Hand-over after the visit to the gearbox-case plant

They want a floor-mounted six-axis industrial arm to move raw castings between machine tools. Today two men and a hoist do it. The arm must carry 165 kg, gripper included, over a reach of 2.67 m to the wrist centre. We would build 300 a year.

- It loads through a round port of 400 mm, and hand and forearm must go 1.0 m in and roll there.
- Machines stand all round it, so the base must turn a half-turn each way. It should swing at 90°/s or more, and the tool should roll at 180°/s or more.
- Everything on the floor must fit a plate of 1.1 × 0.8 m. M20 anchors are usual there.
- It is moved by a 1.5 t truck with forks of 150 × 50 mm at 730 mm centres, so keep it under 1,400 kg.
- Tools follow ISO 9409-1-125-6-M10. They need 6 bar air through a 6 mm hose and eight 24 V signals at the elbow.
- Supply is 400 V three-phase. The drives sit in a separate cabinet, and all lines arrive at the foot.
- The hall has iron dust and coolant mist, 5 to 40 °C, two shifts.
- If the control fails, the three main axes must still be stopped mechanically. If power fails, nothing may sag.
- Fitters must find every axis's zero again with hand tools.

Cost aim: 28,000 euros for the arm without its cabinet.

We are a mid-sized machine builder with the usual turning, milling, grinding, gear, sheet-metal, welding, printing and paint shops. Foundries, forges, moulders, platers, heat treaters, electronics assemblers and drive dealers are within a day's drive.

The designer's answer:

**What 165 kg does to the shoulder**

The payload weighs 1,619 N. I call the axes J1 (base) to J6 (flange). The reach splits into 356 mm from J1 to J2, a 1,075 mm lower arm, and a forearm whose wrist centre lies 1,225 mm ahead of J3 and 280 mm above it. Stretched out, that is 356 + 1,075 + √(1,225² + 280²) = 2,688 mm. The flange adds 235 mm, so the payload alone puts 1,619 × 2.57 = 4,160 Nm on J2. With the links I estimate 8,910 Nm.

A balancer could carry part of this. To take 4 kNm on a 200 mm crank it needs 20 kN, two more pivots and a cylinder to maintain. A catalogue reducer of 9,000 Nm just carries the whole 8,910 Nm with the load's centre at the flange, so I leave the balancer out for the cost aim. But a gripper needs a larger reducer, whose price must still be set against a balancer's. The margin is thin, and every outboard kilogram now matters.

**Wrist drives and the 400 mm port**

The obvious place for the wrist motors is at the wrist. Each weighs 12 kg. Moving only two of them 1.18 m out from the elbow adds 24.2 × 9.81 × 1.18 = 280 Nm at J2, where about 90 Nm is left. All three therefore stand over the elbow and drive through nested shafts. That also keeps motors and their cables out of the port.

The outer and middle shafts are tubes of 44.45 and 31.75 mm. The inner one is a 19.05 mm bar. At the J6 motor's peak it carries 35 × 55/35 = 55 Nm, which gives 90 MPa of shear in its 14.6 mm necks. Over the 0.94 m between its hubs a plain bar whirls at about 2,600 rpm, and it turns at 3,000 × 35/55 = 1,910 rpm at most.

At the wrist centre one bevel pair drives J5's reducer. J6 goes through a bevel pair, an offset spur pair of 69 and 45 teeth in the far cheek, and a second bevel pair. The reducers come last in each line, so shafts and bevels carry small torques. The price is coupling: J4 disturbs J5 and J6, and J5 disturbs J6. The controller must cancel this.

**A full turn with the cables inside**

An outside cable loop would have to follow a full turn at the foot. I send the lines up J1's centre instead, through a tube of 88.9 mm bore. So J1's motor stands beside the axis and drives a hollow reducer through 26 and 104 teeth. Power and signal bundles twist separately over about 600 mm between clips.

A fixed stop and dog lose their own widths from the turn. A steel pendulum on the turret swings aside at a lug on the base before it lies against a cheek, so the stop comes just beyond ±180°.

**Six axes, needed against given**

All motors and cycloidal reducers are bought, with brakes, multi-turn encoders and main bearings inside.

- J1: I estimate 2,940 kg m² at full reach, rotor included. The 7,840 Nm peak gives 2.7 rad/s², so 105°/s takes 0.7 s.
- J2: 8,910 Nm against 9,000 rated. The motor gives 62 × 199 × 0.8 = 9,870 Nm.
- J3: payload 2,410 Nm, with links about 4,000, against 4,900.
- J4 and J5: 1,619 × 0.235 = 380 Nm with the load at the flange, against 1,100. The limit is 1,100 / 1,619 − 0.235 = 0.44 m beyond it, less the hand's own weight.
- J6: 600 Nm holds the payload 370 mm off the axis.

Rated torque holds to two thirds of top speed. Above that the motors run intermittently.

**Iron near the shoulder, aluminium beyond the elbow**

At 300 a year, sand casting suits the eight large bodies. Patterns are cheap, and cores give hollow sections. Draft is 1.5° on most walls, and 4 mm is left where faces are machined.

Base, turret and lower arm are ductile iron for stiffness. The lower arm is a closed box with 14 mm walls, 270 mm wide at its waist. Even J2's full 22 kNm peak there gives only about 35 MPa, and the iron yields at 310. It is roughed on a gantry, then both reducer seats are ground from four cast feet.

Elbow housing, forearm, tilting housing and side plate are A356-T6. Ten extra kilograms in the forearm would cost 10 × 9.81 × 1.7 = 167 Nm at J2, more than is left. The forearm tube is 126 mm outside and 100 mm inside, and static load gives it about 18 MPa; fatigue from swinging must be worked out. The wrist body stays iron, because its neck is only 110 mm across and bored 88 to 92 mm.

Gears are 16MnCr5, turned, cut, carburised and ground. Bearing sleeves are turned C45 with their seats ground in one holding. Covers, brackets, washers and shims are laser-cut. The conduit clamps are milled, and the cable boot is moulded.

**Joints that go together**

Each reducer's output and its link share a pilot, and one 8 mm dowel in a radial slot clocks them, because a second round fit would fight the pilot. Friction carries the torque. At J2, 32 M12 screws × 60 kN × 0.15 × 0.141 m hold 41 kNm against the 22 kNm peak. J5's torque enters the tilting housing through a fitted tenon.

**Stops that fold**

At each end of J2, three steel cups of 28 × 2 mm meet a cast lug. They must bear the arm's weight, 8.9 kNm / 0.233 m = 38 kN, without yielding. Their 490 mm² of wall then sees 78 MPa. In an overrun they fold at roughly 136 kN, and 39 mm of folding takes 5.3 kJ against an estimated 4.6 kJ. A motor that still drives adds up to 22 × 39 / 233 = 3.7 kJ, so longer cups or a separate cut-off must be designed. J3 has polyurethane buffers. Cups and pendulum are renewed after an overrun.

**Cables, air and grease**

All lines end on one plate in the base. Behind it a board gathers the encoder lines, and a lithium cell that is changed from outside keeps the turn counts. A 43 mm conduit climbs the lower arm to the elbow, where air and signals end on a bracket. O-rings and lip seals close the joints, and each reducer lies between a grease inlet and an outlet.

**Building, moving and zeroing**

Build goes upward: base and J1 reducer, turret, J2 drive, lower arm, elbow, forearm with its shafts. The wrist is shimmed on the bench and slid onto the splines while the wheels are turned through the open motor bores. Hand, flange and harness follow.

For zeroing, J1, J2, J3 and J5 take an 8 mm blade in matching notches. J4 and J6 take a 6 mm pin through a dowelled finger. Four bolted tubes take the forks. A bent tongue sits at the base's front.

**Check against the brief**

- Reach: met. J2 ends 80° ahead of upright, which leaves 356 + 1,075 × sin 80° + 1,257 = 2,671 mm. With J2's axis only 340 mm ahead of J1's, 15 mm would be missing. Setting it further ahead on the turret doesn't load J2 more.
- Payload: missed at full reach with the hand level. J2's rating allows the load's centre no more than about 100 mm beyond the flange, and a gripper with its casting needs more. It must then work closer in, or with the hand pointing down. To end that, J2 needs a reducer rated for its motor's 9,870 Nm, which lets the centre lie 960 / 1,619 = 0.59 m out, further than J5 can hold it, provided that the links, once weighed, bear out my 8,910 Nm; it costs more and needs wider seats.
- Speed: met intermittently, 105°/s against 90, and 220°/s against 180 with J4 and J5 at rest, or about 216 with both moving.
- Port: met. The rolling hand sweeps about 350 mm, and 1.1 m goes in ahead of the conduit. The tool's own hose and lead must still be led forward from the elbow.
- Turn: met, ±180°.
- Floor: met without the cabinet's plugs, 971 × 690 mm with fork tubes. For plugs and cables 800 − 345 − 307 = 148 mm is left, to be checked with their sizes. Eight 22 mm holes take M20 anchors. J2's peak pulls about 9 kN on each of four anchors.
- Mass: met as drawn, 1,230 kg allowed for. J2's larger reducer and the thicker turret must add less than 1,400 − 1,230 = 170 kg, which is to be checked.
- Forks: met, openings 222 × 89 mm, with 77 mm free over the screw heads. Balance on the truck is to be tested.
- Tool face, air, 400 V, lines at the foot: met, with six M10 on 125 mm, 6 mm unions for 10 bar, 400 V motors and the base's plate.
- Signals: met. With eight contacts, one line would have to serve as the return, and seven signals would be left. Twelve-contact M12 sockets and a 12-core cable carry all eight, with two cores for the 24 V supply and two for the return.
- Power failure: missed. J2's brake holds 120 × 199 = 23.9 kNm and J3's 60 × 179 = 10.7 kNm, but the arm drops a little while they close. Until then the cabinet's drives must hold the motors on stored charge, sized from the brakes' closing time, which is to be tested.
- Mechanical stops: missed on J2 if its motor still drives, since 4.6 + 3.7 = 8.3 kJ then meets cups that take 5.3 kJ. Longer cups or the separate cut-off must cure this. J1 and J3 are to be tested. The base lug's root comes close to yield in an overrun, so it must be thickened. What J3's buffers can take is still to be calculated.
- Zeroing by hand: met, by blade or pin on all six.
- Dust, mist, temperature and two-shift life: to be tested, after the motors' heat and the life of reducers and bearings are reckoned from the plant's cycle.
- Cost: not costed. Catalogue drives, sand castings and the missing balancer serve it. Before release the arm must be priced against 28,000 euros.

One weak spot I don't accept: the turret reaches an estimated 280 MPa of its 310 MPa yield when J1 and J2 peak together. If it cracks, the arm falls, so its walls must be thickened there to stay below 310 / 1.5 = 207 MPa.

Weak spots still open: J5's support bearing has a static safety of only 1.1 to 1.3, depending on its maker, at J4's peak with the hand tilted, so it needs a larger size or a lower torque limit on J4. The base's feet and stop lug and the elbow's front wall may hide shrinkage, so the first castings are sectioned, and feeders or walls must change where it shows.

**Open points**

The model that follows doesn't have J2's larger reducer, the thicker turret walls and lug root, J2's longer cups or cut-off, the larger support bearing or lower J4 limit, or the drives' stored charge. The reducer's make and seats, the place and thickness of the walls and the size of the charge must be worked out before release.

design.py (build123d, millimetres) builds the pieces and their assembly, and ends with product, the parts list, where each made piece names the folder of its shop programs. Its other words: bodies: what moves as one, the first standing still; joins: how the copies of a body hold; joints: a tree, each at 0 in the pose drawn; stops: copies that meet at the end of a range; couples: gears, screws, belts and cables; followers: pushed along until they touch; order: each copy with the way it comes from, and how far; show: about six seconds of the product at work; stands: false if it is held, hung or bolted down; mounted: what a wall, door or bench holds; pushed: stays until it is moved on; yearly: how many are made in a year; spec: the ratings, loads, sizes and flows of such a product; drives: what moves each axis; tools: tool points with their payload; harnesses: wires and cables with their ends, holds and runs, cut to length. Part 1 of 5:

FILE: design.py
"""Six-axis industrial arm, 165 kg payload, 2.67 m reach."""

import functools
import math
from dataclasses import dataclass

from build123d import *


X, Y, Z = Vector(1, 0, 0), Vector(0, 1, 0), Vector(0, 0, 1)
PITCH = {3: 0.5, 4: 0.7, 5: 0.8, 6: 1, 8: 1.25, 10: 1.5, 12: 1.75, 16: 2}  # ISO 261
CAP_HEAD = {3: (5.5, 2.5), 4: (7, 3), 5: (8.5, 4), 6: (10, 5), 8: (13, 6), 10: (16, 8), 12: (18, 10), 16: (24, 14)}  # ISO 4762: head, key


def frame(origin, z, x):
    return Location(Plane(origin=origin, x_dir=x, z_dir=z))


def point(place, x=0, y=0, z=0):
    return Vector(*(round(v, 6) for v in (place * Pos(x, y, z)).position))


def way(place, x=0, y=0, z=0):
    return Vector(*(round(v, 9) for v in (place * Pos(x, y, z)).position - place.position))


def polar(radius, angle):
    return radius * math.cos(math.radians(angle)), radius * math.sin(math.radians(angle))


def ring(circle, count, first=0, without=()):
    return [polar(circle / 2, first + 360 * k / count) for k in range(count) if k not in without]


def corners(x, y):
    return [(x, y), (-x, y), (-x, -y), (x, -y)]


def steps(start, *lands):
    """Corners (diameter, z) of a stepped shaft or bore; a land is (diameter, where it ends)."""
    starts = [start, *(end for _, end in lands)]
    return [corner for (d, end), z in zip(lands, starts) for corner in ((d, z), (d, end))]


@dataclass
class Holes:
    """Like holes. They start at the mouths and run against out; over a mouth lies a counterbore of diameter seat and height rise."""
    name: str
    mouths: list
    out: Vector
    d: float
    depth: float
    kind: str = "drill"  # drill, tap or ream
    through: bool = True
    seat: float = 0
    rise: float = 0
    fine: float = 0  # pitch of a fine thread

    @property
    def pitch(self):
        return self.fine or PITCH[self.d]

    @property
    def drill(self):
        return round(self.d - self.pitch, 1) if self.kind == "tap" else self.d - 0.1 * (self.kind == "ream")

    @property
    def drill_depth(self):
        if self.through or self.kind == "drill":
            return self.depth
        return self.depth + (2 * self.pitch if self.kind == "tap" else 1)


def holes_on(name, face, spots, *sizes, **more):
    return Holes(name, [point(face, *spot) for spot in spots], way(face, z=1), *sizes, **more)


@dataclass
class Screws:
    """Like screws through a part of thickness grip, which lies on the joint face; the heads are on the face's +z side."""
    name: str
    face: Location
    spots: list
    size: int
    length: int
    grip: float
    seat: float = 0  # counterbore
    rise: float = 0
    standard: str = "ISO4762"
    washer: tuple = (0, 0, 0)  # diameter, hole, thickness

    def places(self):
        return [self.face * Pos(x, y, self.grip + self.washer[2]) for x, y in self.spots]

    def clearance(self, piece):
        d = {3: 3.4, 4: 4.5, 5: 5.5, 6: 6.6, 8: 9, 10: 11, 12: 13.5, 16: 17.5}[self.size]  # ISO 273
        return holes_on(self.name, piece.inverse() * self.face * Pos(0, 0, self.grip), self.spots, d, self.grip, seat=self.seat, rise=self.rise)

    def tapped(self, piece, wall=0, **more):
        depth = wall or math.ceil(self.length - self.grip - self.washer[2] + 1.6 * PITCH[self.size])
        return holes_on(self.name, piece.inverse() * self.face, self.spots, self.size, depth, "tap", bool(wall), **more)


@dataclass(frozen=True)
class Motor:
    side: float
    flange: float
    length: float  # flange, winding and brake
    cap_d: float
    pilot: float
    circle: float
    screw: int
    shaft_d: float
    shaft: float
    key: tuple
    plug: int  # thread of the power socket


# Fits, on the diameter
SLIP, WIDE_SLIP = 0.04, (0.08, 0.12)  # spigot in a bored seat; in a milled one, under and from 200 across
KEYED = 0.02  # shaft in a keyed hub
SEAT, FLOAT = 0.01, 0.03  # bearing ring, tight; outer ring that slides
SLOT_PLAY, SLOT_TRAVEL = 0.02, 1  # a dowel that only clocks its piece stands in a slot: across and along it
TUBE_PRESS = 0.08  # the tube has a shoulder as well
SQUEEZED = 0.8  # what is left of an O-ring's cord or a gasket's thickness
EDGE = 0.5  # lead-in on turned pieces
LEAD_IN = 1  # lead-in on the bores of castings
DRAFT = 1.5
SLOPE = math.tan(math.radians(DRAFT))
STOCK = 4  # left on castings for machining
BACK_FACE = 12  # height that is cleared behind a flange for its screw heads


def slip_fit(d):
    return d - (SLIP if d <= 100 else WIDE_SLIP[d >= 200])


# Axes
J2_AHEAD, J2_HEIGHT = 356, 660
ARM_LENGTH, ARM_LEAN = 1075, 46
ELBOW_OFFSET = 280
FOREARM_REACH = 1225
FLANGE_REACH = 235
J1_RANGE = 180
J2_RANGE = (-60, 80)  # ahead of upright
J3_RANGE = (-80, 90)  # above square to the lower arm

# Standard parts
KEY_MAIN, KEY_WRIST, KEY_SHAFT = (10, 8, 50, 5), (8, 7, 40, 4), (6, 6, 25, 3.5)  # DIN 6885 A: width, height, length, depth in the shaft
BEARING_20, BEARING_30, BEARING_50, BEARING_60 = (20, 42, 12), (30, 42, 7), (50, 65, 7), (60, 78, 10)  # 6004, 61806, 61810, 61812
BEARING_30_WIDE, BEARING_60_WIDE = (30, 47, 9), (60, 85, 13)  # 61906, 61912
CIRCLIP_30, CIRCLIP_60 = (28.6, 1.5, 3.5, 5), (57, 2, 5.8, 7.4)  # DIN 471: groove, thickness, width, lug
LIP_SEAL, TRUNNION_SEAL, LIP_GRIP = (60, 80, 8), (60, 85.2, 8), 0.6  # DIN 3760
DOWEL_D, DOWEL_LENGTH, FINGER_DOWEL = 8, 20, (4, 14)  # ISO 2338
WASHER_8, WASHER_10, WASHER_16 = (16, 8.4, 1.6), (20, 10.5, 2), (50, 17, 3)  # ISO 7089 and ISO 7093, hardened to 300 HV
NUT_6 = (10, 5.2)  # ISO 4032
PORT_D, PORT_PITCH, PORT_PLUG = 10, 1, 8  # DIN 906
PORT_DEPTH, DUCT_D = 12, 6  # in a thick wall, a drilled duct goes on from the plug's thread
END_HOLE = {8: 19, 12: 28}  # DIN 332 D: depth of the thread in a shaft's end
WAVE_SPRING, WAVE_GAP, WAVE_FREE, WAVES = (41.5, 35, 0.45), 2, 2.9, 4  # for a 42 mm bearing: diameter, hole, sheet; fitted and free height

# Servo motors; pilots, bolt circles and shafts of the 180 and 130 frames
MAIN_MOTOR = Motor(180, 20, 205, 110, 114.3, 200, 12, 35, 79, KEY_MAIN, 40)
SHOULDER_MOTOR = Motor(180, 20, 365, 110, 114.3, 200, 12, 35, 79, KEY_MAIN, 40)
WRIST_MOTOR = Motor(130, 13, 182, 92, 110, 145, 8, 24, 65, KEY_WRIST, 23)
MOTOR_PILOT, MOTOR_COLLAR, MOTOR_KEY_END = 5, 7, 6
BRAKE_LENGTH, ENCODER_LENGTH = 55, 50
POWER_SOCKET_AT, SOCKET_HEIGHT = {40: 28, 23: 18}, 14

# Gears
J1_MODULE, J1_PINION_TEETH, J1_WHEEL_TEETH, J1_FACE = 2.5, 26, 104, 25
WRIST_MODULE, WRIST_FACE = 2, 14
PINION_TEETH, WHEEL_TEETH = {4: 25, 5: 30, 6: 35}, {4: 65, 5: 60, 6: 55}
WHEEL_AT = {4: 52, 5: 35, 6: 18}  # ahead of the gearbox's back
MOTOR_ANGLE = {4: 0, 5: 120, 6: 240}  # from the top toward the lower arm's side
WHEEL_ANGLE = {4: 0, 5: 90, 6: 270}
IDLER_TEETH, CROSS_TEETH = 69, 45
BEVEL_MODULE = 3
SMALL_BEVEL, LARGE_BEVEL = (17, 11), (27, 12)
BACKLASH = 0.1
SHIM = 0.46  # behind each bevel; the fitter takes the thickness, from 0.3 to 0.61, that gives the backlash and a central contact
REDUCER_RATIO = {1: 41, 2: 199, 3: 179, 4: 45, 5: 59, 6: 79}
J1_CENTRES = J1_MODULE * (J1_PINION_TEETH + J1_WHEEL_TEETH) / 2
WRIST_CENTRES = WRIST_MODULE * (PINION_TEETH[4] + WHEEL_TEETH[4]) / 2
CROSS_AHEAD = WRIST_MODULE * (IDLER_TEETH + CROSS_TEETH) / 2

# Reducers: spigot of the case, pilot of the output, and the output's face above the case's seat
J1_SPIGOT, J1_PILOT, J1_OUTPUT = 380, 360, 63
J2_SPIGOT, J2_PILOT = 378, 310
J3_SPIGOT, J3_PILOT = 280, 226
REDUCER_OUTPUT = 100  # J2 and J3, from the seat to the output face
REDUCER_FLANGE, REDUCER_NOSE, REDUCER_DEPTH = {2: 420, 3: 325}, {2: 353, 3: 280}, {2: 85, 3: 65}
J1_DRAIN_AT, J1_DRAIN_GROOVE = 12.5, (374, 4)  # below the seat, between two O-rings
J4_SPIGOT, J4_PILOT, J4_OUTPUT = 176, 124, 77
J5_SPIGOT, J5_PILOT, J5_LID, J5_CIRCLE = 164, 92, 123, 112
J6_SPIGOT, J6_PILOT, J6_OUTPUT = 140, 116, 33
PILOT_DEPTH, INPUT_WEB = 5, 130
J1_WHEEL_AT, J1_WHEEL_BORE, J1_WHEEL_WEB = 105, 120, 12

# Base
BASE_HEIGHT, BASE_SEAT, BASE_WELL, BASE_RING, BASE_PARTING = 380, 325, 444, 490, 3
BASE_OUTSIDE = [(504, BASE_PARTING), (470, 130), (428, 215), (396, 244), (406, 247), (404, 255), (366, 258), (366, 270), (BASE_RING + 4, 292), (BASE_RING, BASE_HEIGHT)]
BASE_INSIDE = [(454, -50), (460, BASE_PARTING), (428, 125), (388, 205), (324, 250), *steps(290, (324, 304), (J1_SPIGOT - 2 * STOCK, BASE_SEAT + STOCK), (BASE_WELL - 2 * STOCK, BASE_HEIGHT + STOCK)), (428, 430)]
BASE_BORES = [(BASE_WELL, BASE_HEIGHT - BASE_SEAT), (J1_SPIGOT, 80)]  # diameter, depth
FOOT_X, FOOT_Y, FOOT_SIZE, FOOT_CORNER, FOOT_HEIGHT = 311, 240, (160, 210), 30, 36
POCKET_X, POCKET_Y, POCKET_Z = 365, 230, 125
POCKET_WIDTH, POCKET_HEIGHT, POCKET_WALL, POCKET_LENGTH, POCKET_CORNER = 241.3, 107.95, 9.53, 102, 15  # 9 1/2 x 4 1/4 x 3/8 inch tube
PEDESTAL_X, PEDESTAL_FOOT, PEDESTAL_TOP, PEDESTAL_CORNER = 305, (146, 104), (116, 80), 14
ANCHORS = [*corners(280, 312), *corners(342, 312)]  # for M20
FLOOR_PINS = corners(335, 162)
PANEL_Y, PANEL_Z, PANEL_SIZE, WINDOW_SIZE = 272, 118, (290, 170), (246, 126)  # connector box
BOX_ROOM, BOX_ROOM_Z, BOX_FRAME = (262, 158), 107, 22  # behind the window's frame the box is cored to an even wall
PANEL_SHEET, THIN_SHEET, GASKET = 4.76, 3.04, 1
GASKET_GAP = SQUEEZED * GASKET
BOTTOM_D, BOTTOM_SEAT, BOTTOM_CIRCLE = 488, 10, 474  # the cover and its screws lie sunk in the skirt
TONGUE_X, TONGUE_Z, TONGUE_LENGTH, TONGUE_WIDTH, TONGUE_RISE, TONGUE_SHEET, TONGUE_BEND = 248, 291, 106, 80, 66, 7.94, 10

# Turret, from its underside
TURRET_Z = BASE_SEAT + J1_OUTPUT - PILOT_DEPTH
TURRET_DECK, DECK_D, DECK_BOSS, J1_PAD = 142, 230, 118, 127
J1_SEAT = (-150, 91.5, J1_CENTRES - 96, J1_CENTRES + 140)  # milled flat: x from, to, y from, to
TURRET_OUTSIDE = [(500, -60), (500, 42), (400, 90), (DECK_D, TURRET_DECK - 8), (0, TURRET_DECK)]
TURRET_INSIDE = [(280, -1), (280, 82), (150, 112), (92, 112), (92, 190), (0, 194)]
TURRET_GROOVE = [(388, -1), (392, 60), (456, 32), (460, -1)]
GROOVE_ARCS, GROOVE_END = [(122, 198), (338, 39), (34, 24)], 4  # start and span; radius at the ends. Between the arcs the shoulder's side walls run down to the ring on the reducer
WEB_POCKET, WEB_WALL = [(200, 10), (220, 10), (222, 28), (242, 29), (316, 58), (254, 87), (203, 124), (169, 168), (144, 212), (117, 138), (162, 106), (164, 40), (200, 40)], 22
TUBE_D, TUBE_BORE, TUBE_COLLAR_D, TUBE_COLLAR = 100, 88.9, 112, 16
BOOT_WALL, BOOT_SKIRT, BOOT_STRETCH, BOOT_CLIP, NOZZLE_HEIGHT, NOZZLE_FLARE = 2.5, 14, 0.8, (9, 0.7), 12, 3  # a boot, stretched over the collar and clipped, shuts the tube's mouth
NOZZLES = {(16, -17): 23, (16, 18): 21, (-17, -14): 17, (-17, 14): 11}  # place and bore; the bundles turn in their lips
SHOULDER_R, SHOULDER_BOSS = 216, 420
SHOULDER_WEB = [(142, 238), (92, 200), (92, 8), (243, 8)]
REDUCER_SEAT, CHEEK_FACE, MOTOR_PAD, SHOULDER_BACK = 105, 99, 14, 80  # J2 and J3, each side of the middle plane
BACK_WALL, PAD_RISE = 14, 6
TAIL = [(-150, 8), (-150, 100), (-205, 90), (-268, 40), (-250, 8)]
FIN, FIN_HALF = [(-70, 110), (-70, 205), (-112, 268), (-162, 205), (-168, 80)], 15
FIN_CLIP_AT, FIN_CLIP_YAW = (-113, 236), 32
PLINTH_WIDTH, PLINTH_Y = 212, J1_CENTRES + 98
EAR = [(88, 300), (156, 290), (180, 385), (88, 366)]  # for the cable bar

# Lower arm: x from J2 to J3, z outward from its inner face
ARM_Y, ARM_THICK, ARM_PARTING, ARM_WALL = -160, 140, 60, 14
ARM_HUB_R, ARM_FLANK_R, ARM_ROUND = (210, 165), 2750, 32
ARM_RECESS, ARM_BOSS = (320, 236), (240, 156)
ARM_WELL, ARM_RELIEF = (368, 294), (190, 116)
ARM_MOUNT, ARM_WEB, ARM_BOSS_RISE = REDUCER_SEAT + REDUCER_OUTPUT + ARM_Y, 35, 12
ARM_PORTS = [(0, 60), (0, -60), (ARM_LENGTH, 34), (ARM_LENGTH, -34)]
ARM_FIXINGS, ARM_FOOT_D, ARM_FOOT = [(265, 113), (265, -113), (912, 92), (912, -92)], 34, 1  # their bosses are the feet on which both hubs are machined
CLAMPING_RECESS = (16, 5)  # for the heads of the fixture's screws
ARM_WINDOWS, ARM_WINDOW_D, ARM_COVER_D, ARM_COVER_CIRCLE = (400, 720), 100, 144, 124  # core holes

# Stops of J2 and J3: buffers on the lower arm's dogs meet cast lugs face to face
OVERTRAVEL = 2  # degrees beyond each end of a range
LONG_BUFFER, SHORT_BUFFER, BUFFER_PLATE = (30, 120, 40), (60, 50, 40), 5  # outward from the axis, along it, height
BUFFER_HOLES = {LONG_BUFFER: [(0, -36), (0, 36)], SHORT_BUFFER: [(-16, 0), (16, 0)]}
# At each end, J2 meets three steel cups with soft caps. They bear the arm's weight; an overrun folds them, and they are renewed.
CUP_D, CUP_BORE, CUP_LENGTH, CUP_CAP, CUP_STEM, CUP_PITCH = 28, 24, 60, 6, 8, 42
CUP_ROW = (*LONG_BUFFER[:2], CUP_LENGTH + CUP_CAP)
LUG_TOP, LUG_HALF, LUG_GAP = 153, 23, 2  # from the middle plane; half the width of a lug; between a barrel and what sweeps over it
J2_LUG_ANGLES, J2_LUG = (-5, 195), [(200, -LUG_HALF), (250, -LUG_HALF), (250, LUG_HALF), (200, LUG_HALF)]
J3_LUG_ANGLE, J3_LUG = 125, [(148, -44), (174, -44), (198, 4), (198, LUG_HALF), (148, LUG_HALF)]
DOGS = [  # corners: the buffer that each is measured from, how far outward, how far behind it
    [(0, -22, 0), (0, 70, 0), (1, 60, 0), (1, -22, 0)],
    [(2, -22, 0), (2, 22, 0), (2, 48, 56), (2, -22, 56)],
    [(3, -35, 0), (3, 34, 0), (3, 34, 44), (3, -35, 44)],
]
DOG_BACKINGS, DOG_BACKING = {262: 140, 872: 100}, 36  # beams across the arm's hollow behind the dogs: place and width; height
FEED_RIBS, FEED_RIB_WIDTH, FEED_RIB_TOP = [(250, 15), (206, 152)], 70, 86  # inside the arm, from each hub's web to the root of its tall dog: reach and angle

# Stop of J1. A pendulum on the turret swings aside at a lug on the base and then lies against a cheek, so that the axis reaches both ends of a full turn.
# Its pads take a knock at jogging speed. An overrun bends it round the cheek's nose, and it is renewed.
PENDULUM_WIDTH, PENDULUM_HEAD, PENDULUM_LENGTH, PENDULUM_SHEET, PENDULUM_SWING = 60, 70, 170, 25.4, 30
PENDULUM_Y, PENDULUM_Z, PENDULUM_HOLE = 268, 94, 36.5
PENDULUM_PAD, PENDULUM_PAD_AT, PENDULUM_PAD_PLATE = (50, 25, 12), 142, 3
CHEEK_SPAN, CHEEK_NOSE, CHEEK_SIDE, CHEEK_HEIGHTS, CHEEK_PAD_Y = (30, 56), 20, 98, (44, 124), 266  # along the swung pendulum; radius; outer side; from and to
BUSH, BUSH_BORE, BUSH_SEAT = steps(-16, (slip_fit(50), 0), (36, 27.5)), 16.5, 50  # the screw clamps it into its seat, and the pendulum swings free on it
BASE_LUG_TOP, BASE_LUG_HALF, BASE_LUG_BOTTOM, BASE_LUG_REACH = (12, 362), 38, 296, 295  # its flanks meet the swung pendulum face to face

# Zero marks, for the lower arm upright and the forearm level
# J1, J2, J3 and J5: a straight 8 mm blade lies in a notch of one link and in a notch or groove of the other, which reaches past the reducer
# J4 and J6: a 6 mm pin goes through a dowelled finger, which bridges the reducer, into the flange beyond it
NOTCH_WIDTH, NOTCH_DEPTH, NOTCH_LENGTH, GROOVE_DEPTH, GROOVE_LENGTH = 8, 7, 14, 4, 60
ZERO_ANGLE = {1: 150, 2: J2_LUG_ANGLES[0], 3: J3_LUG_ANGLE, 4: 240, 5: 180, 6: 210}
NECK_PAD_AT, NECK_PAD_TOP, NECK_PAD_SIZE = 108, 60, (22, 22)
ZERO_PIN, ZERO_PIN_DEPTH, FINGER_REACH = 6, {4: 12, 6: 8}, {4: J4_OUTPUT + 10, 6: J6_OUTPUT + 3}
FINGER_WIDTH, FINGER_FOOT, FINGER_TIP, FINGER_SHEET, FINGER_RISE = 24, 33, 8, 6.35, 3
FINGER_HOLES, FINGER_DOWELS, FINGER_DOWEL_DEPTH = [(-8, -4), (-25, 4)], [(-8, 6), (-25, -6)], 8
FINGER_SLOT = frame((*FINGER_DOWELS[1], FINGER_SHEET), Z, Vector(FINGER_DOWELS[0]) - Vector(FINGER_DOWELS[1]))  # for the second dowel; it points at the first

# Conduit and its clamps
CONDUIT_D, CONDUIT_RISE = 43, 44
CLAMP_AT, CLAMP_REACH, CLAMP_WIDTH, CLAMP_LENGTH, CLAMP_PLATE, CLAMP_SCREWS = (160, 990), 65, 116, 36, 8, 92
CLAMP_BORE, CLAMP_WALL, CLAMP_EAR, CLAMP_GAP, CLAMP_PAD, CLAMP_CORNER = 52, 8, 12, 0.5, 3, 6
CUFF = steps(-CLAMP_LENGTH / 2, (CLAMP_BORE, CLAMP_LENGTH / 2), (60, 78))
ARM_CLIPS = (530, 625)
CLIP_WALL, CLIP_BAND, CLIP_TAB, BUNDLE_D, RISER_D, BRANCH_D, SIGNAL_D, ENCODER_D, BRAID_D = 3, 15, 2, 30, 30, 23, 17, 10, 17

# Elbow housing, from J3
ELBOW_R = 166
ELBOW_WEB = [(294, 84), (294, 190), (170, 190), (166, 163)]
GEARBOX_BACK, GEARBOX_LENGTH = 158, 142
WRIST_PAD = 6  # thickens the back under the wrist motors, so that their screw holes end short of the grease
BRACKET_PAD, BRACKET_PAD_AT = (112, 68, 5), (22, 78)  # does the same inside the far wall, for the service bracket and the branch clip
GEARBOX_HALF, GEARBOX_TOP, GEARBOX_BOTTOM, GEARBOX_ROUND = 146, 155, 142, (70, 34)
GEARBOX_WALL, GEARBOX_FRONT_WALL, FOREARM_SPIGOT, MOTOR_SEAT_BOTTOM, MOTOR_SEAT_CORNER = 15, 38, 200, 110, 14
LUGS, LUG_SIZE = (180, 283), (30, 70, 30)
GEARBOX_BANDS, BAND_RISE = [(1, 30), (118, GEARBOX_LENGTH + STOCK + 2)], 5  # raised rims at both ends
MOTOR_BOSS_D, MOTOR_BOSS_TOP = 30, 28  # inside the cup, for the threads of J3's motor
STOP_PAD = [(120, 157), (188, 68), (242, 116), (170, 216), (171, 157)]
ELBOW_CLIP_AT, ELBOW_CLIP_ANGLE, ELBOW_CLIP_Y = (228, 222), -22, 205
GUSSET, GUSSET_Y = [(80, 147), (92, 112), (141, 49), (155, -68), (286, 84), (286, 147)], 100
ELBOW_POCKET = [(100, 126), (156, 56), (166, -28), (268, 90), (268, 122)]
PAD_POCKET = [(160, 122), (190, 85), (228, 120)]

# Forearm, from its root
FOREARM_LENGTH, FOREARM_FLANGE, FOREARM_TUBE, DRUM_D, FOREARM_PILOT = 635, 276, 126, 222, 16
FOREARM_OUTSIDE = [(FOREARM_FLANGE, 0), (FOREARM_FLANGE - 4, 66), (234, 66), (160, 77), (FOREARM_TUBE, 190), (FOREARM_TUBE, 507), (DRUM_D, 578), (DRUM_D, FOREARM_LENGTH)]
CARRIER_SPIGOT, FOREARM_FIT = 100, FOREARM_SPIGOT - WIDE_SLIP[0]
FOREARM_INSIDE = [(0, -84), *steps(-80, (CARRIER_SPIGOT - 2 * STOCK, 16), (204, 48)), (126, 56), (100, 185), (100, 512), (J4_SPIGOT - 2 * STOCK, 566), (J4_SPIGOT - 2 * STOCK, 720), (0, 726)]
FOREARM_BLENDS = [0, 0, 0, 8, 8, 8, 100, 40, 20]
CARRIER_BORE, DRUM_BORE = [(CARRIER_SPIGOT, FOREARM_PILOT + 17)], [(J4_SPIGOT, 47)]
RIBS, RIB_ROWS = 8, [(66, 92), (188, 62)]  # station, radius of the crest
FOREARM_NUB, FOREARM_NUB_RISE = 304, 76
FOREARM_PORTS_AT = (304, 470)  # on the far side, where bending leaves the wall unstressed

# Nested shafts and their wheels, from the gearbox's back
SHAFT_STOCK = {4: (44.45, 4.76), 5: (31.75, 4.76), 6: (19.05, 0)}  # diameter, wall
SPLINE_MODULE, SPLINE_TEETH, SPLINE_PLAY = 0.8, {4: 53, 5: 37, 6: 21}, 0.02  # involute splines at both ends, centred on their flanks
RUN_OUT, RUN_OUT_BALL = (5, 14), 12.7  # a rounded neck for the hob: its floor, from and to beyond the hub
SHAFT_END, SPLINE_BORE, SHAFT_NECK = ({axis: round(SPLINE_MODULE * (teeth + more), 1) for axis, teeth in SPLINE_TEETH.items()} for more in (2, -2, -2.75))
SHAFT_STATIONS = {4: (92, 148, 698, 741), 5: (54, 87, 898, 936), 6: (20, 53, 986, 1035)}
SHAFT_CHAMFER = {4: 1.5, 5: 2, 6: 3.5}  # on the stock, at both ends; it lifts the sagging shaft into its hub
NESTED_BEARING_AT = 44  # between the J6 and J5 wheels
WHEEL_TIP = {axis: WRIST_MODULE * (teeth + 2) for axis, teeth in WHEEL_TEETH.items()}
WHEEL_OUTSIDE = {
    4: steps(WHEEL_AT[4], (WHEEL_TIP[4], WHEEL_AT[4] + WRIST_FACE), (65, 69), (60 + SEAT, 130), (CIRCLIP_60[0], 132.15), (60 + SEAT, 147)),
    5: steps(WHEEL_AT[5], (WHEEL_TIP[5], WHEEL_AT[5] + WRIST_FACE), (54, WHEEL_AT[4]), (50 + SEAT, 86)),
    6: steps(8, (30 + SEAT, GEARBOX_WALL), (33.5, WHEEL_AT[6]), (WHEEL_TIP[6], WHEEL_AT[6] + WRIST_FACE), (33.5, NESTED_BEARING_AT), (30 + SEAT, 52)),
}
WHEEL_INSIDE = {
    4: steps(WHEEL_AT[4], (65 - SEAT, 59), (61, 62), (52, 90), (SPLINE_BORE[4], 147)),
    5: steps(WHEEL_AT[5], (42 - SEAT, NESTED_BEARING_AT + BEARING_30[2]), (38, 53), (SPLINE_BORE[5], 86)),
    6: steps(8, (SPLINE_BORE[6], 52)),
}
CARRIER_FACE, CARRIER_FLANGE = GEARBOX_LENGTH - FOREARM_PILOT, 12
CARRIER_OUTSIDE = steps(69, (94, CARRIER_FACE - CARRIER_FLANGE), (174, CARRIER_FACE), (slip_fit(CARRIER_SPIGOT), 144))
CARRIER_INSIDE = steps(69, (78 - SEAT, 79), (72, 120), (78 - SEAT, 136), (LIP_SEAL[1], 144))
PINION_HUB, J1_PINION_HUB, PINION_OVERHANG = 38, 54, 2
PINION_END = {MAIN_MOTOR: MAIN_MOTOR.shaft + PINION_OVERHANG, WRIST_MOTOR: WRIST_MOTOR.shaft + PINION_OVERHANG + WRIST_PAD}
WASHER, J1_WASHER = (32, 9, 4.76), (46, 13.5, 6.35)  # diameter, hole, thickness

# Wrist, from its centre
WRIST_BACK = FOREARM_REACH - GEARBOX_BACK - GEARBOX_LENGTH - FOREARM_LENGTH - J4_OUTPUT
WRIST_FLANGE, NECK_D, BARREL_D = 176, 110, 176
NECK_OUTSIDE = [(NECK_D, 0), (NECK_D, 179), (WRIST_FLANGE, 189), (WRIST_FLANGE, WRIST_BACK)]
J5_SEAT, HEAD_FAR, TRUNNION_SEAT, SIDE_FACE = 62, 57, 48, 100
HEAD_OUTSIDE = [(0, -HEAD_FAR - 2), (114, -HEAD_FAR), (114, 22), (136, 34), (136, J5_SEAT)]
NECK_BORE, NECK_ROOM, NECK_CORE, NECK_SEAT, SLEEVE_D = 92, 88, 82, 200, 57
HEAD_ROOM, BEVEL_ROOM = 90, 26  # neck and head are bored to this far from the centre, past the teeth of the large bevels
NECK_SLEEVE_OUTSIDE = steps(50, (85, 158), (slip_fit(NECK_BORE), NECK_SEAT), (J4_PILOT - 3, 208))
NECK_SLEEVE_INSIDE = steps(50, (78 - SEAT, 60), (73.025, 148), (78 - SEAT, 160), (80, 208))
BEVEL_BEARINGS, SUPPORT_BEARING, CHEEK_FLOOR, CROSS_SEAT = (32, 72), 61, 84, 76
SLEEVE_INSIDE = steps(33, (42 - SEAT, 44), (36, BEVEL_BEARINGS[1]), (42 - SEAT, CHEEK_FLOOR))
TRUNNION_OUTSIDE = steps(33, (slip_fit(SLEEVE_D), TRUNNION_SEAT), (92, 58), (65, SUPPORT_BEARING), (60 + SEAT, CHEEK_FLOOR))
CROSS_SLEEVE_OUTSIDE = steps(33, (slip_fit(SLEEVE_D), CROSS_SEAT), (84, CHEEK_FLOOR))
STEM_D, STEM_SHOULDER, OFFSET_TEETH, OFFSET_HUB, OFFSET_GEAR_END = 20, 26, (87, 101), 34, 112
OFFSET_BOSS = 25  # lies on the bearing's inner ring; the keyway opens through it
J5_INPUT, J6_INPUT = (52, 112), (32, 99)
BEVEL_SHAFT_STEM, BEVEL_SHAFT_KEY = [(STEM_SHOULDER, BEVEL_BEARINGS[0] - SHIM), (STEM_D + SEAT, OFFSET_GEAR_END - 1)], 97
J5_BEVEL_STEM, J5_BEVEL_KEY = [(34, J5_INPUT[0] - SHIM), (STEM_D - KEYED, J5_INPUT[1] - 1)], 72
J6_BEVEL_STEM, J6_BEVEL_KEY = [(STEM_SHOULDER, J6_INPUT[0] - SHIM), (STEM_D - KEYED, J6_INPUT[1] - 1)], 60
INNER_BEARINGS = (36, 68)  # the wide one stands next to the inner bevel's teeth; the other lies against the shoulder and takes the thrust
INNER_SHOULDER = INNER_BEARINGS[1] + BEARING_30[2]
INNER_BEVEL_STEM = [(33.5, INNER_BEARINGS[0] - SHIM), (30 + SEAT, INNER_SHOULDER), (CIRCLIP_30[0], INNER_SHOULDER + 1.6), (30 + SEAT, 80)]
MIDDLE_BEVEL_STEM = [(65, 50), (60 + SEAT, 158), (CIRCLIP_60[0], 160.15), (60 + SEAT, 165)]
MIDDLE_BEVEL_BORE = [(BEARING_30_WIDE[1] - SEAT, INNER_BEARINGS[0] + BEARING_30_WIDE[2] + 1), (42 - SEAT, INNER_SHOULDER), (39.6, 127), (SPLINE_BORE[5], 165)]
SPACER = (33.5, 30.1, INNER_BEARINGS[1] - INNER_BEARINGS[0] - BEARING_30_WIDE[2])  # faced to suit the inner bevel's shim
STEM_SPACER = (STEM_SHOULDER, 20.1, BEVEL_BEARINGS[1] - BEVEL_BEARINGS[0] - BEARING_20[2])  # as long as the sleeve's land: the end screw clamps the inner rings only
STEM_SHIM, INNER_SHIM, NECK_SHIM = (STEM_SHOULDER, 20.2), (33.5, 30.2), (J4_PILOT - 3, NECK_BORE + 0.5)
BARREL_FACE = 176
BARREL_OUTSIDE = [(22, 80), (BARREL_D, 112), (BARREL_D, BARREL_FACE)]
J5_RANGE, NECK_RELIEF, RELIEF_PORT_AT = 125, 119, 102  # hollows in the barrel's back take the neck at each end of J5's range
CHEEK_R, CHEEK_WALL, CHEEK_INNER, CHEEK_OUTER, CROSS_BOSS_D = (85, 61), 11, 62, 122, 72  # gear case
COVER_SHEET = 4.76
SIDE_PAD = (108, 159, 66)  # from, to, half height
# The pad ends in a tenon that is fitted into the side plate: its flanks carry J5's torque, and the screws draw its end onto the mortise's floor
TENON, TENON_CORNER, TENON_DEPTH, TENON_PLAY, TENON_RELIEF = [(112, -60), (153, -44), (153, 44), (112, 60)], 10, 10, 0.02, 0.5
TENON_END = SIDE_FACE + TENON_DEPTH
SIDE_DISC, SIDE_TONGUE, SIDE_THICK = 218, (165, 50), 26
FORK_PLAY = 0.15  # more than the spigot's fit: the side plate shifts on the reducer until the support bearing runs true
SIDE_DOME = [(d, SIDE_FACE + SIDE_THICK + rise) for d, rise in ((204, -8), (200, 2), (160, 11), (142, 13), (140, 22))]
SIDE_BOSS, SIDE_BOSS_TOP, SIDE_PORT_Z = (84, 114, 22), 135, 118  # for the grease outlet: from and to which radius, width
# Tool flange: ISO 9409-1-125-6-M10
FLANGE_D, FLANGE_CIRCLE, FLANGE_PILOT, FLANGE_PILOT_DEPTH = 160, 125, 80, 8
FLANGE_THICK = FLANGE_REACH - BARREL_FACE - J6_OUTPUT
FLANGE_REAR = steps(-4, (J6_PILOT, 0), (44, 14.5))

# Encoder board and sockets, on the connector plate
BOARD_AT, BOARD_SIZE, BOARD_CORNER, BOARD_THICK, BOARD_HOLES, STANDOFF, STANDOFF_TAIL = (58, 22), (110, 70), 3, 1.6, corners(49, 29), 10, 4.5
CELL_SIZE, HOLDER_AT = (14.5, 50.5), (102, -42)  # IEC 60086 size AA; it is changed from outside, with the cabinet on
HOLDER_D, HOLDER_PITCH, HOLDER_HOLE, HOLDER_LENGTH, HOLDER_FLANGE, HOLDER_NUT, HOLDER_CAP = 22, 1, 22.5, 57, (28, 4), (27, 4), (18, 7)
SOCKETS = {-92: 130, -36: 103}  # heavy-duty housings, sizes 24 B and 16 B: place, and distance of the screws
SOCKET_WIDTH, SOCKET_FLANGE, SOCKET_CUTOUT, SOCKET_DEPTH, SOCKET_GAUGE = 43, 4, 35, 16, 32

# Air and signal lines for the tool, from the base to the elbow
BULKHEAD_D, BULKHEAD_PITCH, BULKHEAD_HOLE, BULKHEAD_TAIL, BULKHEAD_NUT = 16, 1.5, 16.5, 16, (20, 4)
PANEL_BULKHEADS = [(28, -42), (64, -42)]
BRACKET_FOOT, BRACKET_RISE, BRACKET_WIDTH, BRACKET_BEND, BRACKET_BULKHEADS = 42, 46, 72, 4, [(28, -18), (28, 18)]

# Motor plugs, M40 or M23 for power and brake and M17 for the encoder
ENCODER_PLUG, PLUG_PITCH = 17, {40: 1.5, 23: 1, 17: 1}
PLUG_GRIP, PLUG_LENGTH, PLUG_ELBOW = 8, 52, {40: 40, 23: 30, 17: 25}

# Behind the power socket two bare clamps close all round the braids of the motors' cores; their plated bracket parts the power cores from the signal socket
SCREEN_BRACKET_AT, SCREEN_BRACKET_FOOT, SCREEN_BRACKET_RISE, SCREEN_BRACKET_WIDTH, SCREEN_CLAMP_AT = -74, 20.5, 84, 110, 72

# Shelf in the base, with one post for the harness clips and one for the earth bar; both face the window
SHELF_X, SHELF_WIDTH, SHELF_THICK, POST_THICK = -62, 72, 19, 26
POST_Z, EARTH_AT = 100, (-78, 100)
EARTH_BAR, EARTH_WAYS, EARTH_PITCH, EARTH_BORE, EARTH_FIXING = (102, 12, 10), 9, 8, 5.5, 88

# Where the pieces stand
FLOOR = Location()
J1_REDUCER = Pos(0, 0, BASE_SEAT)
J1_WHEEL = J1_REDUCER * Pos(0, 0, J1_WHEEL_AT)
TURRET = Pos(0, 0, TURRET_Z)
SIDEWAYS = frame((0, 0, 0), -Y, X)  # z toward the lower arm's side, y up
FARWAYS = frame((0, 0, 0), Y, X)
FORWARD = frame((0, 0, 0), X, Z)
BACKWARD = frame((0, 0, 0), -X, Z)
SHOULDER = Pos(J2_AHEAD, 0, J2_HEIGHT) * SIDEWAYS
J2_REDUCER = SHOULDER * Pos(0, 0, REDUCER_SEAT)
ARM = SHOULDER * Pos(0, 0, -ARM_Y) * Rot(0, 0, 90 + ARM_LEAN)
ELBOW = Pos(point(ARM, ARM_LENGTH, 0, ARM_Y))
J3_REDUCER = ELBOW * SIDEWAYS * Pos(0, 0, REDUCER_SEAT)
GEARBOX = Pos(GEARBOX_BACK, 0, ELBOW_OFFSET) * FORWARD  # within the elbow housing
GEARS = ELBOW * GEARBOX
FOREARM = GEARS * Pos(0, 0, GEARBOX_LENGTH)
J4_REDUCER = FOREARM * Pos(0, 0, FOREARM_LENGTH)
WRIST = ELBOW * Pos(FOREARM_REACH, 0, ELBOW_OFFSET)
NECK, NEAR, FAR = WRIST * BACKWARD, WRIST * SIDEWAYS, WRIST * FARWAYS
MIDDLE_BEVEL, INNER_BEVEL = WRIST * frame((0, 0, 0), -X, -Y), WRIST * frame((0, 0, 0), -X, Y)
CROSS = FAR * Pos(CROSS_AHEAD, 0, 0)
J6_BEVEL = WRIST * frame((CROSS_AHEAD, 0, 0), X, -Y)
J6_REDUCER = J6_BEVEL * Pos(0, 0, BARREL_FACE - CROSS_AHEAD)
FLANGE = WRIST * FORWARD * Pos(0, 0, BARREL_FACE + J6_OUTPUT)
FLIP = Rot(180, 0, 0)
PANEL = frame((0, PANEL_Y + GASKET_GAP, PANEL_Z), Y, -X)
BOARD = PANEL * Pos(*BOARD_AT, -STANDOFF) * Rot(0, 180, 0)
HOLDER = PANEL * Pos(*HOLDER_AT, PANEL_SHEET)
SCREEN_BRACKET = PANEL * Pos(SCREEN_BRACKET_AT, 0) * FLIP
BRACKET = ELBOW * frame((274, GEARBOX_HALF, 322), Y, -X)
BULKHEADS = [*(PANEL * Pos(x, y, PANEL_SHEET) for x, y in PANEL_BULKHEADS), *(BRACKET * BACKWARD * Pos(spot) for spot in BRACKET_BULKHEADS)]  # air and signals in turn
FINGERS = {axis: face * Rot(0, 0, ZERO_ANGLE[axis]) * Pos(d / 2 + FINGER_RISE, 0) * FORWARD for axis, face, d in ((4, J4_REDUCER, DRUM_D), (6, WRIST * FORWARD * Pos(0, 0, BARREL_FACE), BARREL_D))}
BOOT = TURRET * Pos(0, 0, TURRET_DECK + TUBE_COLLAR)
TONGUE = Pos(TONGUE_X, 0, TONGUE_Z)
POCKETS = [Pos(x, y, POCKET_Z + POCKET_HEIGHT / 2) * Rot(0, 0, 0 if x > 0 else 180) * SIDEWAYS for x, y in corners(POCKET_X, POCKET_Y)]
CLAMPS = [ARM * Pos(at, 0, ARM_THICK + CONDUIT_RISE) * Rot(0, 0, turn) for at, turn in zip(CLAMP_AT, (0, 180))]
PENDULUM = TURRET * Pos(0, PENDULUM_Y, PENDULUM_Z) * FARWAYS  # it hangs along +y
PENDULUM_PADS = [PENDULUM * frame((side * PENDULUM_WIDTH / 2, PENDULUM_PAD_AT, BUSH[-1][1] / 2), side * X, Y) for side in (1, -1)]


def buffer_place(lug, side, size):
    """The foot of a buffer that touches a lug. The lug's drafted face runs along x and looks toward side * y; it is given at its top."""
    face = lug * Pos(0, 0, LUG_TOP + ARM_Y) * Rot(side * DRAFT, 0, 0)
    return face * frame((0, side * size[2], -size[1] / 2), -side * Y, X)


def lug_face(angle, barrel, side):
    return Rot(0, 0, angle) * Pos(barrel + LUG_GAP + LONG_BUFFER[0] / 2, side * (LUG_HALF - LUG_TOP * SLOPE))


PAD_EDGE = Vector(STOP_PAD[2]) - Vector(STOP_PAD[1])
PAD_FACE = frame(Vector(STOP_PAD[1]) + PAD_EDGE / 2, Z, PAD_EDGE) * Pos(0, (LUG_TOP - CHEEK_FACE + 10) * SLOPE)
J2_FACES = [lug_face(angle, SHOULDER_R, side) for angle, side in zip(J2_LUG_ANGLES, (1, -1))]
J3_FACES = [lug_face(J3_LUG_ANGLE, ELBOW_R, 1), PAD_FACE]
BUFFER_SIZES = [CUP_ROW, CUP_ROW, LONG_BUFFER, SHORT_BUFFER]  # J2 ahead and behind, J3 above and below
STOP_FACES = [(Pos(at, 0) * Rot(0, 0, end + side * OVERTRAVEL - 90) * face, side) for at, faces, ends in ((0, J2_FACES, J2_RANGE), (ARM_LENGTH, J3_FACES, J3_RANGE)) for face, side, end in zip(faces, (1, -1), ends[::-1])]
BUFFERS = [buffer_place(face, side, size) for (face, side), size in zip(STOP_FACES, BUFFER_SIZES)]  # within the lower arm
SHAFTS = {axis: GEARS * Rot(0, 0, angle) for axis, angle in WHEEL_ANGLE.items()}
MOTORS = {
    1: TURRET * frame((0, J1_CENTRES, J1_PAD), -Z, -X),
    2: SHOULDER * Pos(0, 0, -MOTOR_PAD) * Rot(0, 0, 90),
    3: ELBOW * SIDEWAYS * Pos(0, 0, -MOTOR_PAD),
    **{axis: GEARS * Pos(*polar(WRIST_CENTRES, angle), -WRIST_PAD) * Rot(0, 0, 90 if axis == 5 else -90) for axis, angle in MOTOR_ANGLE.items()},
}


def meshing(line, wheel_turn, wheel_teeth, pinion_teeth):
    """The turn of a pinion that meshes with its wheel; line is the angle from the wheel to the pinion."""
    return line + 180 + ((line - wheel_turn) * wheel_teeth + 180) / pinion_teeth


ROTORS = {
    1: TURRET * Pos(0, J1_CENTRES, J1_PAD) * Rot(0, 0, meshing(90, 0, J1_WHEEL_TEETH, J1_PINION_TEETH)) * FLIP,
    2: MOTORS[2],
    3: MOTORS[3],
    **{axis: GEARS * Pos(*polar(WRIST_CENTRES, angle), -WRIST_PAD) * Rot(0, 0, meshing(angle, WHEEL_ANGLE[axis], WHEEL_TEETH[axis], PINION_TEETH[axis])) for axis, angle in MOTOR_ANGLE.items()},
}

# P-clips: z is the screw, and the bundle runs along x
CLIP_OFFSET, BUNDLE_OFFSET = CONDUIT_D / 2 + 12, 28
BAR_Z, BAR_SHEET, BAR_OUTLINE = 304, 7.94, [(-66, -13), (118, -13), (118, 60), (55, 60), (-42, 10), (-66, 10)]
BAR_Y, POST_Y = RISER_D / 2 + CLIP_WALL, -BUNDLE_D / 2 - CLIP_WALL  # the clips of J1's bundles stand close round the axis
CABLE_BAR = TURRET * Pos(0, BAR_Y + BAR_SHEET, BAR_Z) * SIDEWAYS
FIN_CLIP = SIDEWAYS * Pos(*FIN_CLIP_AT, FIN_HALF + 10) * Rot(0, FIN_CLIP_YAW, 0) * Rot(0, 0, 188)  # within the turret
SKIRT_CLIP = Pos(12, -253, 48) * SIDEWAYS  # within the turret
SIDE_CLIP = SIDEWAYS * Pos(*ELBOW_CLIP_AT, ELBOW_CLIP_Y) * Rot(0, 0, ELBOW_CLIP_ANGLE) * Pos(0, CLIP_OFFSET)  # within the elbow housing
CHIN_ANGLE = math.degrees(math.atan2(*ELBOW_WEB[0][::-1]) - math.acos(ELBOW_R / math.hypot(*ELBOW_WEB[0])))
CHIN_CLIP = SIDEWAYS * Rot(0, 0, CHIN_ANGLE) * Pos(ELBOW_R, 218) * Rot(0, -DRAFT, 0) * frame((0, 0, 40), X, Z) * Rot(0, 0, -30)  # within the elbow housing
CONDUIT_CLIPS = [TURRET * SKIRT_CLIP, *(ARM * Pos(at, CLIP_OFFSET, ARM_THICK + CLAMP_PAD) for at in ARM_CLIPS), ELBOW * SIDE_CLIP, ELBOW * CHIN_CLIP, TURRET * FIN_CLIP]
BUNDLE_CLIPS = [  # J1's power below and above, the wrist's branch, J1's signals below and above
    frame((BUNDLE_OFFSET + 10, POST_Y, POST_Z), Y, Z), TURRET * frame((BUNDLE_OFFSET, BAR_Y, BAR_Z), -Y, -Z), ELBOW * frame((215, GEARBOX_HALF, 262), Y, -X),
    frame((-BUNDLE_OFFSET - 24, POST_Y, POST_Z), Y, -Z), TURRET * frame((-2 * BUNDLE_OFFSET, BAR_Y, BAR_Z), -Y, Z),
]
SCREEN_CLAMPS = [SCREEN_BRACKET * BACKWARD * Pos(SCREEN_CLAMP_AT, BUNDLE_OFFSET + y) for y in (-27, 18)]

# Screws. In aluminium they get 25 N m (M8), 49 (M10) and 85 (M12), for 19, 30 and 43 kN; there those that carry a link engage two diameters or more, and their heads lie on washers
POCKET_SCREWS = Screws("Pocket screw", Pos(0, 0, POCKET_Z), [*corners(285, POCKET_Y), *corners(325, POCKET_Y)], 12, 25, POCKET_WALL)
TONGUE_SCREWS = Screws("Tongue screw", TONGUE * FORWARD, [(53, 22), (53, -22)], 8, 20, TONGUE_SHEET)

BOTTOM_SCREWS = Screws("Bottom screw", Pos(0, 0, BOTTOM_SEAT) * FLIP, ring(BOTTOM_CIRCLE, 12, 15), 5, 12, THIN_SHEET + GASKET_GAP)
PANEL_SCREWS = Screws("Plate screw", PANEL * Pos(0, 0, -GASKET_GAP), [*corners(134, 74), *corners(45, 74), (134, 0), (-134, 0)], 6, 12, PANEL_SHEET + GASKET_GAP)
SOCKET_SCREWS = Screws("Socket screw", PANEL * Pos(0, 0, PANEL_SHEET), [(at + x, y) for at, span in SOCKETS.items() for x, y in corners(SOCKET_GAUGE / 2, span / 2)], 4, 8, SOCKET_FLANGE)
BOARD_SCREWS = Screws("Board screw", BOARD, BOARD_HOLES, 3, 6, BOARD_THICK)
J1_CASE_SCREWS = Screws("J1 case screw", J1_REDUCER, ring(415, 16), 12, 55, 35)
J1_OUTPUT_SCREWS = Screws("Turret screw", J1_REDUCER * Pos(0, 0, J1_OUTPUT), ring(330, 24, without=(21, 22, 23, 0, 1, 2, 5, 6, 7, 12)), 16, 100, 74, 26, 56)
J1_WHEEL_SCREWS = Screws("Centre gear screw", J1_WHEEL, ring(136, 8), 8, 25, J1_WHEEL_WEB)
J2_CASE_SCREWS = Screws("J2 case screw", J2_REDUCER, ring(399, 24, 7.5), 12, 55, 35)
J2_OUTPUT_SCREWS = Screws("Shoulder hub screw", ARM * Pos(0, 0, ARM_MOUNT), ring(282, 32), 12, 55, ARM_WEB)
J3_CASE_SCREWS = Screws("J3 case screw", J3_REDUCER, ring(304, 20, 9), 10, 50, 29)
J3_OUTPUT_SCREWS = Screws("Elbow hub screw", ARM * Pos(ARM_LENGTH, 0, ARM_MOUNT), ring(198, 20), 12, 55, ARM_WEB)
FOREARM_SCREWS = Screws("Forearm screw", FOREARM, ring(240, 16, 11.25), 10, 90, 64, washer=WASHER_10)
CARRIER_SCREWS = Screws("Carrier screw", GEARS * Pos(0, 0, CARRIER_FACE) * FLIP, ring(154, 6), 8, 30, CARRIER_FLANGE)
J4_CASE_SCREWS = Screws("J4 case screw", J4_REDUCER, ring(200, 12, 15), 8, 40, 22, 14, 30)
J4_OUTPUT_SCREWS = Screws("Wrist screw", J4_REDUCER * Pos(0, 0, J4_OUTPUT), ring(152, 20, without=(2, 3, 7, 8, 12, 13, 17, 18)), 10, 35, 20)
NECK_SCREWS = Screws("Neck sleeve screw", NECK * Pos(0, 0, NECK_SEAT - SHIM), ring(108, 4, 45), 5, 10, 2.8 + SHIM, 9.5, 5.2)
TRUNNION_SCREWS = Screws("Trunnion screw", FAR * Pos(0, 0, TRUNNION_SEAT), ring(78, 6, without=(3,)), 6, 12, 3.5, 11, 6.5)
J5_CARRIER_SCREWS = Screws("J5 carrier screw", NEAR * Pos(0, 0, J5_SEAT), ring(J5_CIRCLE, 18, without=(9,)), 8, 60, 47, 14, 11)
RIM_SCREWS = Screws("Side disc screw", NEAR * Pos(0, 0, SIDE_FACE), ring(188, 12, 15), 8, 30, 16, 17, 19, washer=WASHER_8)
SIDE_SCREWS = Screws("Side tongue screw", NEAR * Pos(0, 0, TENON_END), [(x, y) for x in (122, 143) for y in (-27, 0, 27)], 10, 40, 14, 22, 3, washer=WASHER_10)
CROSS_SCREWS = Screws("Cross sleeve screw", CROSS * Pos(0, 0, CROSS_SEAT), ring(70, 4, 45), 5, 16, 2.8, 9.5, 5.2)
COVER_ARCS = [(0, CHEEK_R[0], (78, 129, 180, 231, 282)), (CROSS_AHEAD / 2, sum(CHEEK_R) / 2, (-78, 78)), (CROSS_AHEAD, CHEEK_R[1], (-78, -28, 28, 78))]
COVER_SPOTS = [(at + x, y) for at, r, angles in COVER_ARCS for x, y in (polar(r - CHEEK_WALL / 2, a) for a in angles)]
COVER_SCREWS = Screws("Gear cover screw", FAR * Pos(0, 0, CHEEK_OUTER), COVER_SPOTS, 5, 16, COVER_SHEET + GASKET_GAP)
J6_CASE_SCREWS = Screws("J6 case screw", J6_REDUCER, ring(158, 12, 15), 8, 35, 18, 14, 9)
FLANGE_SCREWS = Screws("Flange screw", FLANGE, ring(100, 12, 15), 8, 30, 17, 14, 9)
FINGER_SCREWS = {axis: Screws("Finger screw", place, FINGER_HOLES, 5, 16, FINGER_SHEET) for axis, place in FINGERS.items()}
ARM_COVER_SCREWS = Screws("Arm cover screw", ARM * FLIP, [(at + x, y) for at in ARM_WINDOWS for x, y in ring(ARM_COVER_CIRCLE, 4, 45)], 6, 12, THIN_SHEET)
BAR_SCREWS = Screws("Cable bar screw", CABLE_BAR * Pos(0, 0, BAR_SHEET) * FLIP, [(103, -11), (103, -45)], 8, 20, BAR_SHEET)
BUFFER_SCREWS = [Screws("Buffer screw", ARM * place, BUFFER_HOLES[size], 6, 16, BUFFER_PLATE, 12, size[2] - BUFFER_PLATE) for place, size in zip(BUFFERS[2:], BUFFER_SIZES[2:])]
CUP_SCREWS = [Screws("Cup screw", ARM * place, [(0, k * CUP_PITCH) for k in (-1, 0, 1)], 6, 16, BUFFER_PLATE) for place in BUFFERS[:2]]
CUP_PLACES = [row.face * Pos(spot) for row in CUP_SCREWS for spot in row.spots]
PENDULUM_SCREW = Screws("Pendulum screw", PENDULUM * Pos(0, 0, BUSH[0][1]), [(0, 0)], 16, 70, BUSH[-1][1] - BUSH[0][1], washer=WASHER_16)
PAD_SCREWS = [Screws("Pad screw", place, ring(30, 2), 4, 10, PENDULUM_PAD_PLATE, 8, PENDULUM_PAD[2] - PENDULUM_PAD_PLATE) for place in PENDULUM_PADS]
BRACKET_SCREWS = Screws("Bracket screw", BRACKET, [(30, -22), (30, 22)], 6, 12, THIN_SHEET)
SCREEN_BRACKET_SCREWS = Screws("Screen bracket screw", SCREEN_BRACKET, [(13, y) for y in (-30, 0, 30)], 4, 8, THIN_SHEET)
SCREEN_CLAMP_SCREWS = [Screws("Screen clamp screw", clamp, [(0, 0)], 6, 12, CLIP_TAB) for clamp in SCREEN_CLAMPS]
EARTH = frame((*EARTH_AT, PANEL_Z), Y, Z)
LOCK_WASHER = (10, 5.3, 0.6)  # DIN 6798 A, pressed flat
EARTH_SCREWS = Screws("Earth screw", EARTH, ring(EARTH_FIXING, 2), 5, 20, EARTH_BAR[2] + LOCK_WASHER[2])
SEAT_SCREWS = [Screws("Clamp seat screw", clamp * Pos(CLAMP_REACH, 0, CLAMP_PAD - CONDUIT_RISE), ring(CLAMP_SCREWS, 2, 90), 8, 20, CLAMP_PLATE) for clamp in CLAMPS]
CAP_SCREWS = [Screws("Clamp cap screw", clamp * Pos(0, 0, -CLAMP_GAP), ring(CLAMP_SCREWS, 2, 90), 8, 25, CLAMP_EAR + CLAMP_GAP) for clamp in CLAMPS]
CLIP_SCREWS = [Screws("Clip screw", clip, [(0, 0)], 6, 10, CLIP_TAB) for clip in CONDUIT_CLIPS + BUNDLE_CLIPS]
MAIN_MOTOR_SCREWS = [Screws(name, MOTORS[axis] * FLIP, ring(MAIN_MOTOR.circle, 4, 45), 12, length, MAIN_MOTOR.flange) for name, length, axes in (("Main motor screw", 35, (1, 2)), ("Elbow motor screw", 45, (3,))) for axis in axes]
WRIST_MOTOR_SCREWS = [Screws("Wrist motor screw", MOTORS[axis] * FLIP, ring(WRIST_MOTOR.circle, 4, 45), 8, 25, WRIST_MOTOR.flange) for axis in (4, 5, 6)]
SHAFT_ENDS = [*(ROTORS[axis] * Pos(0, 0, PINION_END[WRIST_MOTOR]) for axis in (4, 5, 6)), *(bevel * Pos(0, 0, OFFSET_GEAR_END) for bevel in (FAR, CROSS)), J6_BEVEL * Pos(0, 0, J6_INPUT[1]), NEAR * Pos(0, 0, J5_INPUT[1])]
END_SCREWS = [Screws(name, end, [(0, 0)], 8, length, WASHER[2], standard="ISO7380") for name, length, ends in (("Pinion screw", 25, SHAFT_ENDS[:3]), ("End screw", 20, SHAFT_ENDS[3:])) for end in ends]
J1_END_SCREW = Screws("J1 end screw", ROTORS[1] * Pos(0, 0, PINION_END[MAIN_MOTOR]), [(0, 0)], 12, 30, J1_WASHER[2])
INPUT_SCREWS = [Screws("Input gear screw", ROTORS[axis] * Pos(0, 0, MAIN_MOTOR.shaft), [(0, 0)], 12, 70, INPUT_WEB - MAIN_MOTOR.shaft) for axis in (2, 3)]

# Dowels that clock each link, half in each side of the joint face; x points away from the joint's axis
DOWELS = {
    "J1": J1_OUTPUT_SCREWS.face * Pos(165, 0),
    "J2": J2_OUTPUT_SCREWS.face * Pos(120, 0),
    "J3": J3_OUTPUT_SCREWS.face * Pos(80, 0),
    "forearm": FOREARM * Pos(120, 0),
    "J4": J4_OUTPUT_SCREWS.face * Rot(0, 0, 45) * Pos(77, 0),
    "J5": J5_CARRIER_SCREWS.face * Pos(-J5_CIRCLE / 2, 0) * Rot(0, 180, 0),
    "J6": FLANGE * Pos(34, 0),
}

# O-rings (bore, cord), in face grooves; J5's lies outside its screws, whose heads are in the grease
FACE_RINGS = {"main": (122, 2.5), "wrist": (116, 2), "J1": (290, 3), "J2": (205, 3), "J3": (130, 3), "J4": (130, 2), "J5": (124, 2), "J6": (50, 2), "forearm": (206, 3), "trunnion": (61, 2)}
SPIGOT_CORD, SPIGOT_RING_AT = 2.5, 6
TUBE_RING_AT = -90

# Grease ports: place and wall. Each reducer lies between an inlet and an outlet
BASE_PORTS = [(Rot(0, 0, 124) * frame((BASE_RING / 2 + 1.5, 0, BASE_SEAT - J1_DRAIN_AT), X, Z), (BASE_RING - J1_SPIGOT) / 2 + 2)]
TURRET_PORTS = [*((Pos(x, -72, TURRET_DECK - 6), 40) for x in (-45, 45)), *((Pos(J2_AHEAD, MOTOR_PAD - PAD_RISE, J2_HEIGHT - TURRET_Z + z) * FARWAYS, 22) for z in (-135, 135))]
ELBOW_PORTS = [*((Pos(0, MOTOR_PAD - PAD_RISE, z) * FARWAYS, 22) for z in (-114, 114)), *((GEARBOX * Pos(36, y, 5) * FLIP, GEARBOX_WALL - 5) for y in (-78, 78))]
HUB_PORTS = [(Pos(x, y, ARM_MOUNT + ARM_WEB + ARM_BOSS_RISE), 40) for x, y in ARM_PORTS]
FOREARM_PORTS = [(frame((0, -FOREARM_TUBE / 2, at), -Y, Z), 14) for at in FOREARM_PORTS_AT]
WRIST_PORTS = [
    (Pos(-130, 1 - NECK_D / 2, 0) * SIDEWAYS, 10),
    (Pos(0, 0, -HEAD_OUTSIDE[1][0] / 2) * FLIP, 13),  # inlet of J5, into the bevels' room
    (FORWARD * Rot(0, 0, -45) * frame((WRIST_FLANGE / 2, 0, 10 - WRIST_BACK), X, Z), (WRIST_FLANGE - J4_PILOT) / 2 + 1),  # outlet of J4
]
NECK_RELIEFS = [Rot(turn, 0, 0) * Rot(0, J5_RANGE - 90, 0) for turn in (0, 180)]  # z along the neck, x toward the barrel
TILT_PORTS = [
    *((FARWAYS * Rot(0, 0, angle) * frame((CHEEK_R[0], 0, (CHEEK_FLOOR + CHEEK_OUTER) / 2), X, Z), CHEEK_WALL) for angle in (-103, 103)),
    *((relief * frame((NECK_RELIEF / 2, 0, RELIEF_PORT_AT), -X, Y), 35) for relief in NECK_RELIEFS),  # vent and inlet of J6, into the bevels' room
]
SIDE_PORTS = [(frame((0, SIDE_BOSS[1], SIDE_PORT_Z), Y, X), 45)]  # outlet of J5
FLANGE_PORTS = [(Rot(0, 0, -60) * frame((FLANGE_D / 2 - 0.5, 0, 8), X, Z), 58)]  # outlet of J6
